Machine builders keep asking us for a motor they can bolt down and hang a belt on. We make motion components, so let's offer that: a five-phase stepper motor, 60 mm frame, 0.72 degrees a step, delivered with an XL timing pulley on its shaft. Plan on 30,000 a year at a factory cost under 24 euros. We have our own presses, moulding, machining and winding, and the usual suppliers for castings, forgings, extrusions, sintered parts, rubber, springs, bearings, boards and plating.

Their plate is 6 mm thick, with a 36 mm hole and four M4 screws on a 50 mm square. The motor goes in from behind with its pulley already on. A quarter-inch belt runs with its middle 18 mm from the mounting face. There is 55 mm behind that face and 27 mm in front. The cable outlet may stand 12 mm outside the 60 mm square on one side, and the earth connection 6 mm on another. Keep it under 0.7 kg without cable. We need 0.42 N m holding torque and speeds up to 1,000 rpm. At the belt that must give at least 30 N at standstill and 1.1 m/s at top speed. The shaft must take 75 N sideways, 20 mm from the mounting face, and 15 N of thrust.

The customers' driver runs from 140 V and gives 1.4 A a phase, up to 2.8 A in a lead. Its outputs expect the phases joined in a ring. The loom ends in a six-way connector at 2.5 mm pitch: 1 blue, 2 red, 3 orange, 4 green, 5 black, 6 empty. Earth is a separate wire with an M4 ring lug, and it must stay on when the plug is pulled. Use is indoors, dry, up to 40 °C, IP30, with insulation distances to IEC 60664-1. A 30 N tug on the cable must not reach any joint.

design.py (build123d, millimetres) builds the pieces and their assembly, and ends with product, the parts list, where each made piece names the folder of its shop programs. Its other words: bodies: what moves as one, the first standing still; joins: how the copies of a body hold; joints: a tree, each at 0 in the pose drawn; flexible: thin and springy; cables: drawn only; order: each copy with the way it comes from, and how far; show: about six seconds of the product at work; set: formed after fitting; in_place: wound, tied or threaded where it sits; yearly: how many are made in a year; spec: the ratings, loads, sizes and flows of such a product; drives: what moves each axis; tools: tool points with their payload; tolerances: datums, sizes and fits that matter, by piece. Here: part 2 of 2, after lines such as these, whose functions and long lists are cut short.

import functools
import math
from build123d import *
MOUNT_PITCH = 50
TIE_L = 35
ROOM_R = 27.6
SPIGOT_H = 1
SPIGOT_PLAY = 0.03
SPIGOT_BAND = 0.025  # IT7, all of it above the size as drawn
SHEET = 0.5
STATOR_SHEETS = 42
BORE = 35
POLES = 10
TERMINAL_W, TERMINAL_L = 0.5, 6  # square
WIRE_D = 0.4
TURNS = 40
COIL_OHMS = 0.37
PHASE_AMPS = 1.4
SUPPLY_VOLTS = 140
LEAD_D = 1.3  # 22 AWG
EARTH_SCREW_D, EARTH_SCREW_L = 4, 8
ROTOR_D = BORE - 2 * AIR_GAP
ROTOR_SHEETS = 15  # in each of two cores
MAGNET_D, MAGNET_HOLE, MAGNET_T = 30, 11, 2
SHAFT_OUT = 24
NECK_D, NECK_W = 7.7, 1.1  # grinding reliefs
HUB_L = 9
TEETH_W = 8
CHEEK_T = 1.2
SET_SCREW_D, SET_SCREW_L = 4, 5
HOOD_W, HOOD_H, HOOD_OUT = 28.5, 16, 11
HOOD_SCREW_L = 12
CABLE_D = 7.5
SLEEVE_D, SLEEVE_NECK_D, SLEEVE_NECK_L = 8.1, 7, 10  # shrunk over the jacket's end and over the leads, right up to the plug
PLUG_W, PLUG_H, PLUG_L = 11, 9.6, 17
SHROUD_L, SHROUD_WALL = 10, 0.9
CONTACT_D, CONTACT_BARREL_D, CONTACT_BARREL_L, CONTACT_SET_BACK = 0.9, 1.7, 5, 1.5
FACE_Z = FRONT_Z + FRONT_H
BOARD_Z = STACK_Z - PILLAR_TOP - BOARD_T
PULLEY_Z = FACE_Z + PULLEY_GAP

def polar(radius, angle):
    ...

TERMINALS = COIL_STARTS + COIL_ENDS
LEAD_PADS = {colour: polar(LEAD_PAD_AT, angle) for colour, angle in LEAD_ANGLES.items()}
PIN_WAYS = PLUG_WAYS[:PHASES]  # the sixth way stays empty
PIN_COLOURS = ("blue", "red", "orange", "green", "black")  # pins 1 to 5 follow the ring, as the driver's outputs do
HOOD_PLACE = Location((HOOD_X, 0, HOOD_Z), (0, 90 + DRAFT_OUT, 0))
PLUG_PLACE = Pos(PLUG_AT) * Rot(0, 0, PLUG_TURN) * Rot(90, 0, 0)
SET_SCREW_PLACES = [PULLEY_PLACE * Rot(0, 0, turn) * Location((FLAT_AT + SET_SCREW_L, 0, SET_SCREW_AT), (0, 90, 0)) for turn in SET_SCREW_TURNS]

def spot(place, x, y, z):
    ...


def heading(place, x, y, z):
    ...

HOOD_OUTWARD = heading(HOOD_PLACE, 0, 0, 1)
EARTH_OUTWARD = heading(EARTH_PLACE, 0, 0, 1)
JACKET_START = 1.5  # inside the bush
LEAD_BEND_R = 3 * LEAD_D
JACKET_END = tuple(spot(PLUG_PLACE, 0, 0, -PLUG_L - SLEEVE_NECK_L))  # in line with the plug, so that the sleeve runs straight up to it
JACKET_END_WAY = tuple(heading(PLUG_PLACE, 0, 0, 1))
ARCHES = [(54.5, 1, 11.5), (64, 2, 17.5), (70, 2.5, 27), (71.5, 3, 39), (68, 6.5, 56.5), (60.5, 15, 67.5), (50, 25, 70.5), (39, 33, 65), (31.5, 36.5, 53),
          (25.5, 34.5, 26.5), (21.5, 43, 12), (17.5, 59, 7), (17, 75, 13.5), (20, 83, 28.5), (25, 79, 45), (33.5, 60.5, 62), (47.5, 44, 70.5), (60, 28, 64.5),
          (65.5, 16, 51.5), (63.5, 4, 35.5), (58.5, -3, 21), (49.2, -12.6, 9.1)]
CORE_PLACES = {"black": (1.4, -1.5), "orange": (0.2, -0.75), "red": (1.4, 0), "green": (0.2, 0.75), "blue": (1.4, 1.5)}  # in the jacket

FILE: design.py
def inner_lead(colour):
    """Down out of the board, round one bend toward the notch's inner mouth, and out through it into the jacket."""
    pad, end, down = Vector(*LEAD_PADS[colour], BOARD_Z), Vector(spot(HOOD_PLACE, *CORE_PLACES[colour], JACKET_START)), Vector(0, 0, -1)
    way = Vector(ROOM_R - pad.X, end.Y - pad.Y).normalized()
    bend = [(pad + LEAD_BEND_R * (way * (1 - cos) + down * sin), down * cos + way * sin) for cos, sin in (polar(1, a) for a in (0, 45, 90))]
    return [["frame", list(at), list(along)] for at, along in (*bend, (end, HOOD_OUTWARD))]


def jacket():
    """Out of the hood, round both arches and down to the plug."""
    start, end = spot(HOOD_PLACE, 0, 0, HOOD_OUT), list(JACKET_END)
    points = [start, *ARCHES, end]
    arches = [["frame", list(at), list((Vector(after) - Vector(before)).normalized())] for before, at, after in zip(points, points[1:], points[2:])]
    return [["frame", spot(HOOD_PLACE, 0, 0, JACKET_START), HOOD_OUTWARD], ["frame", start, HOOD_OUTWARD], *arches, ["frame", end, list(JACKET_END_WAY)]]


def sleeve_neck():
    return [["frame", list(Vector(JACKET_END) + Vector(JACKET_END_WAY).normalized() * along), list(JACKET_END_WAY)] for along in (0, SLEEVE_NECK_L)]


def plug_lead(way):
    """From the jacket's end into its contact's crimp."""
    mouth = Plane(JACKET_END, x_dir=Vector(0, 0, 1).cross(Vector(JACKET_END_WAY)), z_dir=JACKET_END_WAY).location
    return [["frame", spot(mouth, 0.7 * way[0], 0.8 * way[1], 0), list(JACKET_END_WAY)],
            ["frame", spot(PLUG_PLACE, *way, -PLUG_L), heading(PLUG_PLACE, 0, 0, 1)],
            ["frame", spot(PLUG_PLACE, *way, -SHROUD_L - CONTACT_BARREL_L), heading(PLUG_PLACE, 0, 0, 1)]]


def copies(name, count):
    return [f"{name}-{i + 1}" for i in range(count)]


def stacked(names, travel):
    return [{"put": [name], "from": [0, 0, 1], "travel": travel} for name in names]


def locked(pack):
    return [[lower, upper, "press"] for lower, upper in zip(pack, pack[1:])]


STATOR_STACK = copies("Stator lamination", STATOR_SHEETS - 1) + ["Stator end lamination-1"]
ROTOR_STACK = ["Rotor end lamination-1", *copies("Rotor lamination", 2 * (ROTOR_SHEETS - 1)), "Rotor end lamination-2"]
CORES = {"rear core": ROTOR_STACK[:ROTOR_SHEETS], "front core": ROTOR_STACK[ROTOR_SHEETS:]}
COILS = copies("Coil", POLES)
TERMINAL_PINS = copies("Terminal pin", len(TERMINALS))
INSULATORS = ["Terminal insulator-1", "Insulator-1"]
BEARING = "BEARING 608"
PLUG = "wire-to-wire plug, 6 ways at 2.5 mm pitch, with crimp pins, 250 V 3 A"

product = {
    "name": "Five-phase stepper motor, 60 mm frame, with timing pulley",
    "yearly": 30000,
    "pieces": {
        "Front bracket": {"folder": "front_bracket", "material": "aluminium A380", "finish": "#26282c paint"},
        "Rear bracket": {"folder": "rear_bracket", "material": "aluminium A380", "finish": "#26282c paint"},
        "Stator lamination": {"folder": "stator_lamination", "material": "electrical steel M400-50A", "finish": "#1c1e20 paint"},
        "Stator end lamination": {"folder": "stator_end_lamination", "material": "electrical steel M400-50A", "finish": "#1c1e20 paint"},
        "Insulator": {"folder": "insulator", "material": "PA6-GF30", "finish": "#e8e2c8 plastic"},
        "Terminal insulator": {"folder": "terminal_insulator", "material": "PA6-GF30", "finish": "#e8e2c8 plastic", "set": True},
        "Connection board": {"folder": "connection_board", "material": "FR4", "finish": "green plastic"},
        "Shaft": {"folder": "shaft", "material": "stainless steel 303", "finish": "stainless steel"},
        "Rotor lamination": {"folder": "rotor_lamination", "material": "electrical steel M400-50A", "finish": "steel"},
        "Rotor end lamination": {"folder": "rotor_end_lamination", "material": "electrical steel M400-50A", "finish": "steel"},
        "Pulley": {"folder": "pulley", "material": "aluminium 6061-T6", "finish": "aluminium", "set": True},
        "Pulley flange": {"folder": "pulley_flange", "material": "aluminium 5052-H32", "finish": "aluminium"},
        "Cable hood": {"folder": "cable_hood", "material": "PBT-GF30 V0", "finish": "#26282c plastic"},
        "Cable bush": {"folder": "cable_bush", "material": "rubber NBR", "finish": "black rubber"},
        "Coil": {"bought": f"enamelled copper wire {WIRE_D} mm, class B, {TURNS} turns wound in place, {COIL_OHMS} ohm {PHASE_AMPS} A",
                 "material": "copper", "finish": "copper", "grams": 3},
        "Terminal pin": {"bought": f"square terminal pin {TERMINAL_W} x {TERMINAL_W} x {TERMINAL_L}, tinned, for coil formers",
                         "material": "phosphor bronze", "finish": "tin", "grams": 0.013},
        "Ring magnet": {"bought": f"ring magnet {MAGNET_D} x {MAGNET_HOLE} x {MAGNET_T}, neodymium, oriented along its axis, supplied unmagnetised",
                        "material": "neodymium", "finish": "nickel", "grams": 9.2},
        "Bearing outer ring": {"bought": BEARING},
        "Bearing inner ring": {"bought": BEARING},
        "Wave washer": {"bought": "wave spring washer for bearing 626, 18.6 x 15.3 x 0.25, 25 N",
                        "material": "spring steel", "finish": "bright steel", "grams": 0.17, "flexible": True},
        "Shim ring": {"bought": "shim ring 15 x 21 x 0.5, steel, DIN 988", "material": "spring steel", "finish": "bright steel", "grams": 0.67},
        "Seat ring": {"bought": "shim ring 12 x 18 x 0.5, steel, DIN 988", "material": "spring steel", "finish": "bright steel", "grams": 0.56},
        "Tie screw": {"bought": f"ISO7045 M3x{TIE_L}", "finish": "zinc steel"},
        "Hood screw": {"bought": f"ISO7045 M3x{HOOD_SCREW_L}", "finish": "blackened steel"},
        "Earth screw": {"bought": f"ISO7045 M{EARTH_SCREW_D}x{EARTH_SCREW_L}", "finish": "zinc steel"},
        "Earth lock washer": {"bought": f"serrated lock washer M{EARTH_SCREW_D}, DIN 6798 A", "material": "spring steel", "finish": "zinc steel", "grams": 0.12},
        "Earth washer": {"bought": f"ISO7089 M{EARTH_SCREW_D}", "finish": "zinc steel"},
        "Set screw": {"bought": f"ISO4026 M{SET_SCREW_D}x{SET_SCREW_L}", "finish": "blackened steel"},
        "Plug housing": {"bought": PLUG, "material": "PA6", "finish": "#f0f0e8 plastic", "grams": 0.9},
        "Pin contact": {"bought": PLUG, "material": "brass C260", "finish": "tin", "grams": 0.12},
    },
    "bodies": {
        "frame": ["Rear bracket-1"],
        "rotor": ["Shaft-1", *ROTOR_STACK, "Ring magnet-1", *copies("Bearing inner ring", 2), "Pulley-1", *copies("Pulley flange", 2), *copies("Set screw", 2)],
    },
    "joins": [
        *[join for pack in (STATOR_STACK, *CORES.values()) for join in locked(pack)],
        *[[lamination, "Shaft-1", "press"] for lamination in ROTOR_STACK[int(NECK_W / SHEET):]],  # the first sheets lie over the grinding relief
        *[["Ring magnet-1", ROTOR_STACK[i], "glue"] for i in (ROTOR_SHEETS - 1, ROTOR_SHEETS)],
        *[[ring, "Shaft-1", "press"] for ring in copies("Bearing inner ring", 2)],
        *[[name, half, "tie"] for name in COILS for half in INSULATORS],
        *[[pin, "Terminal insulator-1", "press"] for pin in TERMINAL_PINS],
        *[[pin, other, "solder"] for pin, coil_name in zip(TERMINAL_PINS, 2 * COILS) for other in (coil_name, "Connection board-1")],
        ["Terminal insulator-1", "Connection board-1", "stake"],
        *[["Pulley-1", name, "stake"] for name in copies("Pulley flange", 2)],
    ],
    "joints": [{"name": "shaft", "type": "hinge", "on": "frame", "moves": "rotor", "at": [0, 0, FACE_Z], "axis": [0, 0, 1]}],
    "drives": [{"joint": "shaft", "by": [STATOR_STACK[8], ROTOR_STACK[5]], "rated": 0.42, "peak": 0.42, "speed": 6000, "brake": False}],
    "tools": [{"on": "Pulley-1", "at": [0, 0, PULLEY_Z + HUB_L + CHEEK_T + TEETH_W / 2], "payload_kg": 1.5}],  # 15 N of thrust
    # Supply: one rail, the five outputs of the host's fused, mains-fed chopper driver: 140 V DC, 1.4 A in a phase and 2.8 A at most in a lead.
    # Earth: the host's own earth wire, 0.75 mm2 or more, goes on the terminal outside the rear bracket and stays on when the plug is pulled;
    # the tie screws bond stack and front bracket to it. The green lead is a phase lead.
    # Motor: driver > plug (3 A a pin) > five 22 AWG leads in one jacket > connection board > terminal pins > five phases in a ring, each two opposite coils in series.
    # Ring: blue - A - red - C - orange - E - green - B - black - D - blue. Plug: 1 blue, 2 red, 3 orange, 4 green, 5 black, 6 empty.
    # It has no brake, encoder, sensor or fan; the host's stop button cuts the driver's supply.
    # A machine whose load hangs on the belt needs its own brake, which closes when the power goes; the data sheet demands it.
    "cables": [
        {"d": CABLE_D, "finish": "#2a2c33 plastic", "through": jacket()},
        {"d": SLEEVE_D, "finish": "#2a2c33 plastic", "through": jacket()[-2:]},
        {"d": SLEEVE_NECK_D, "finish": "#2a2c33 plastic", "through": sleeve_neck()},
        *[{"d": LEAD_D, "finish": f"{colour} plastic", "through": inner_lead(colour)} for colour in LEAD_PADS],
        *[{"d": LEAD_D, "finish": f"{colour} plastic", "through": plug_lead(way)} for colour, way in zip(PIN_COLOURS, PIN_WAYS)],
    ],
    # The five leads are soldered into the board before it goes on, and drop into the open notch with the stator.
    # The rotor is ground, washed and lowered into the bore unmagnetised, between centres, the lower one reaching up through the rear bracket's hole.
    "order": [
        {"group": "stator", "steps": [
            {"put": STATOR_STACK[:1]}, *stacked(STATOR_STACK[1:], 2),
            {"put": ["Terminal insulator-1"], "from": [0, 0, -1], "travel": 25},
            {"put": ["Insulator-1"], "from": [0, 0, 1], "travel": 5},
            {"put": TERMINAL_PINS, "from": [0, 0, -1], "travel": 5},
            {"put": COILS, "in_place": "wound"},
            {"put": ["Connection board-1"], "from": [0, 0, -1], "travel": 5}]},
        *[{"group": name, "steps": [{"put": pack[:1]}, *stacked(pack[1:], 2)]} for name, pack in CORES.items()],
        {"group": "rotor", "steps": [
            {"put": ["Shaft-1"]}, *stacked(["@rear core", "Ring magnet-1", "@front core"], 58),
            {"put": ["Bearing inner ring-1", "Bearing outer ring-1"], "from": [0, 0, -1], "travel": 12},
            {"put": ["Bearing inner ring-2", "Bearing outer ring-2"], "from": [0, 0, 1], "travel": 36}]},
        {"group": "pulley", "steps": [
            {"put": ["Pulley-1"]},
            {"put": ["Pulley flange-1"], "from": [0, 0, -1], "travel": 12},
            {"put": ["Pulley flange-2"], "from": [0, 0, 1], "travel": 5}]},
        {"put": ["Rear bracket-1"]},
        *stacked(["Seat ring-1", "Wave washer-1", "Shim ring-1"], 18),
        {"put": ["@stator"], "from": [0, 0, 1], "travel": 12},
        {"put": ["@rotor"], "from": [0, 0, 1], "travel": 45},
        {"put": ["Front bracket-1"], "from": [0, 0, 1], "travel": 40},
        {"put": copies("Tie screw", 4), "from": [0, 0, 1], "travel": 42},
        *[{"put": [name], "from": EARTH_OUTWARD, "travel": 12} for name in ("Earth lock washer-1", "Earth washer-1", "Earth screw-1")],
        {"put": ["Cable bush-1"], "from": HOOD_OUTWARD, "travel": 10},
        {"put": ["Cable hood-1"], "from": HOOD_OUTWARD, "travel": 15},
        {"put": copies("Hood screw", 2), "from": HOOD_OUTWARD, "travel": 20},
        {"put": ["Plug housing-1", *copies("Pin contact", len(PIN_WAYS))], "from": [0, 0, 1], "travel": 15},
        {"put": ["@pulley"], "from": [0, 0, 1], "travel": 25},
        *[{"put": [name], "from": heading(place, 0, 0, 1), "travel": 15} for name, place in zip(copies("Set screw", 2), SET_SCREW_PLACES)],
    ],
    "show": [
        *[step for quarter in (1, 2, 3) for step in ({"move": {"shaft": 90 * quarter}, "seconds": 0.4}, {"move": {"shaft": 90 * quarter}, "seconds": 0.3})],
        {"move": {"shaft": 1080}, "seconds": 2},
        {"move": {"shaft": 0}, "seconds": 2},
    ],
    # Spigots, bore and rotor keep the air gap even
    "tolerances": {
        **{name: {"features": [{"at": [0, 0, -SPIGOT_H / 2], "d": BORE - SPIGOT_PLAY, "size": [0, SPIGOT_BAND]}]} for name in ("Front bracket", "Rear bracket")},
        **{name: {"features": [{"at": [0, 0, SHEET / 4], "d": BORE, "size": "JS6"}]} for name in ("Stator lamination", "Stator end lamination")},
        **{name: {"features": [{"at": [0, 0, SHEET / 4], "d": ROTOR_D, "size": "js6"}]} for name in ("Rotor lamination", "Rotor end lamination")},
    },
    "spec": {
        "size": [None, None, FACE_Z + SHAFT_OUT],
        "grams": 620,
        "mates": [["Front bracket-1", f"holes {MOUNT_PITCH}"]],
        "volts": SUPPLY_VOLTS, "watts": 5.8, "ip": 30,  # the watts are what four phases take while it holds
        "loads": [{"on": "Pulley-1", "newtons": 75, "way": [1, 0, 0], "at": [0, 0, FACE_Z + 20]}, {"joint": "shaft", "newton_metres": 0.42}],
    },
}
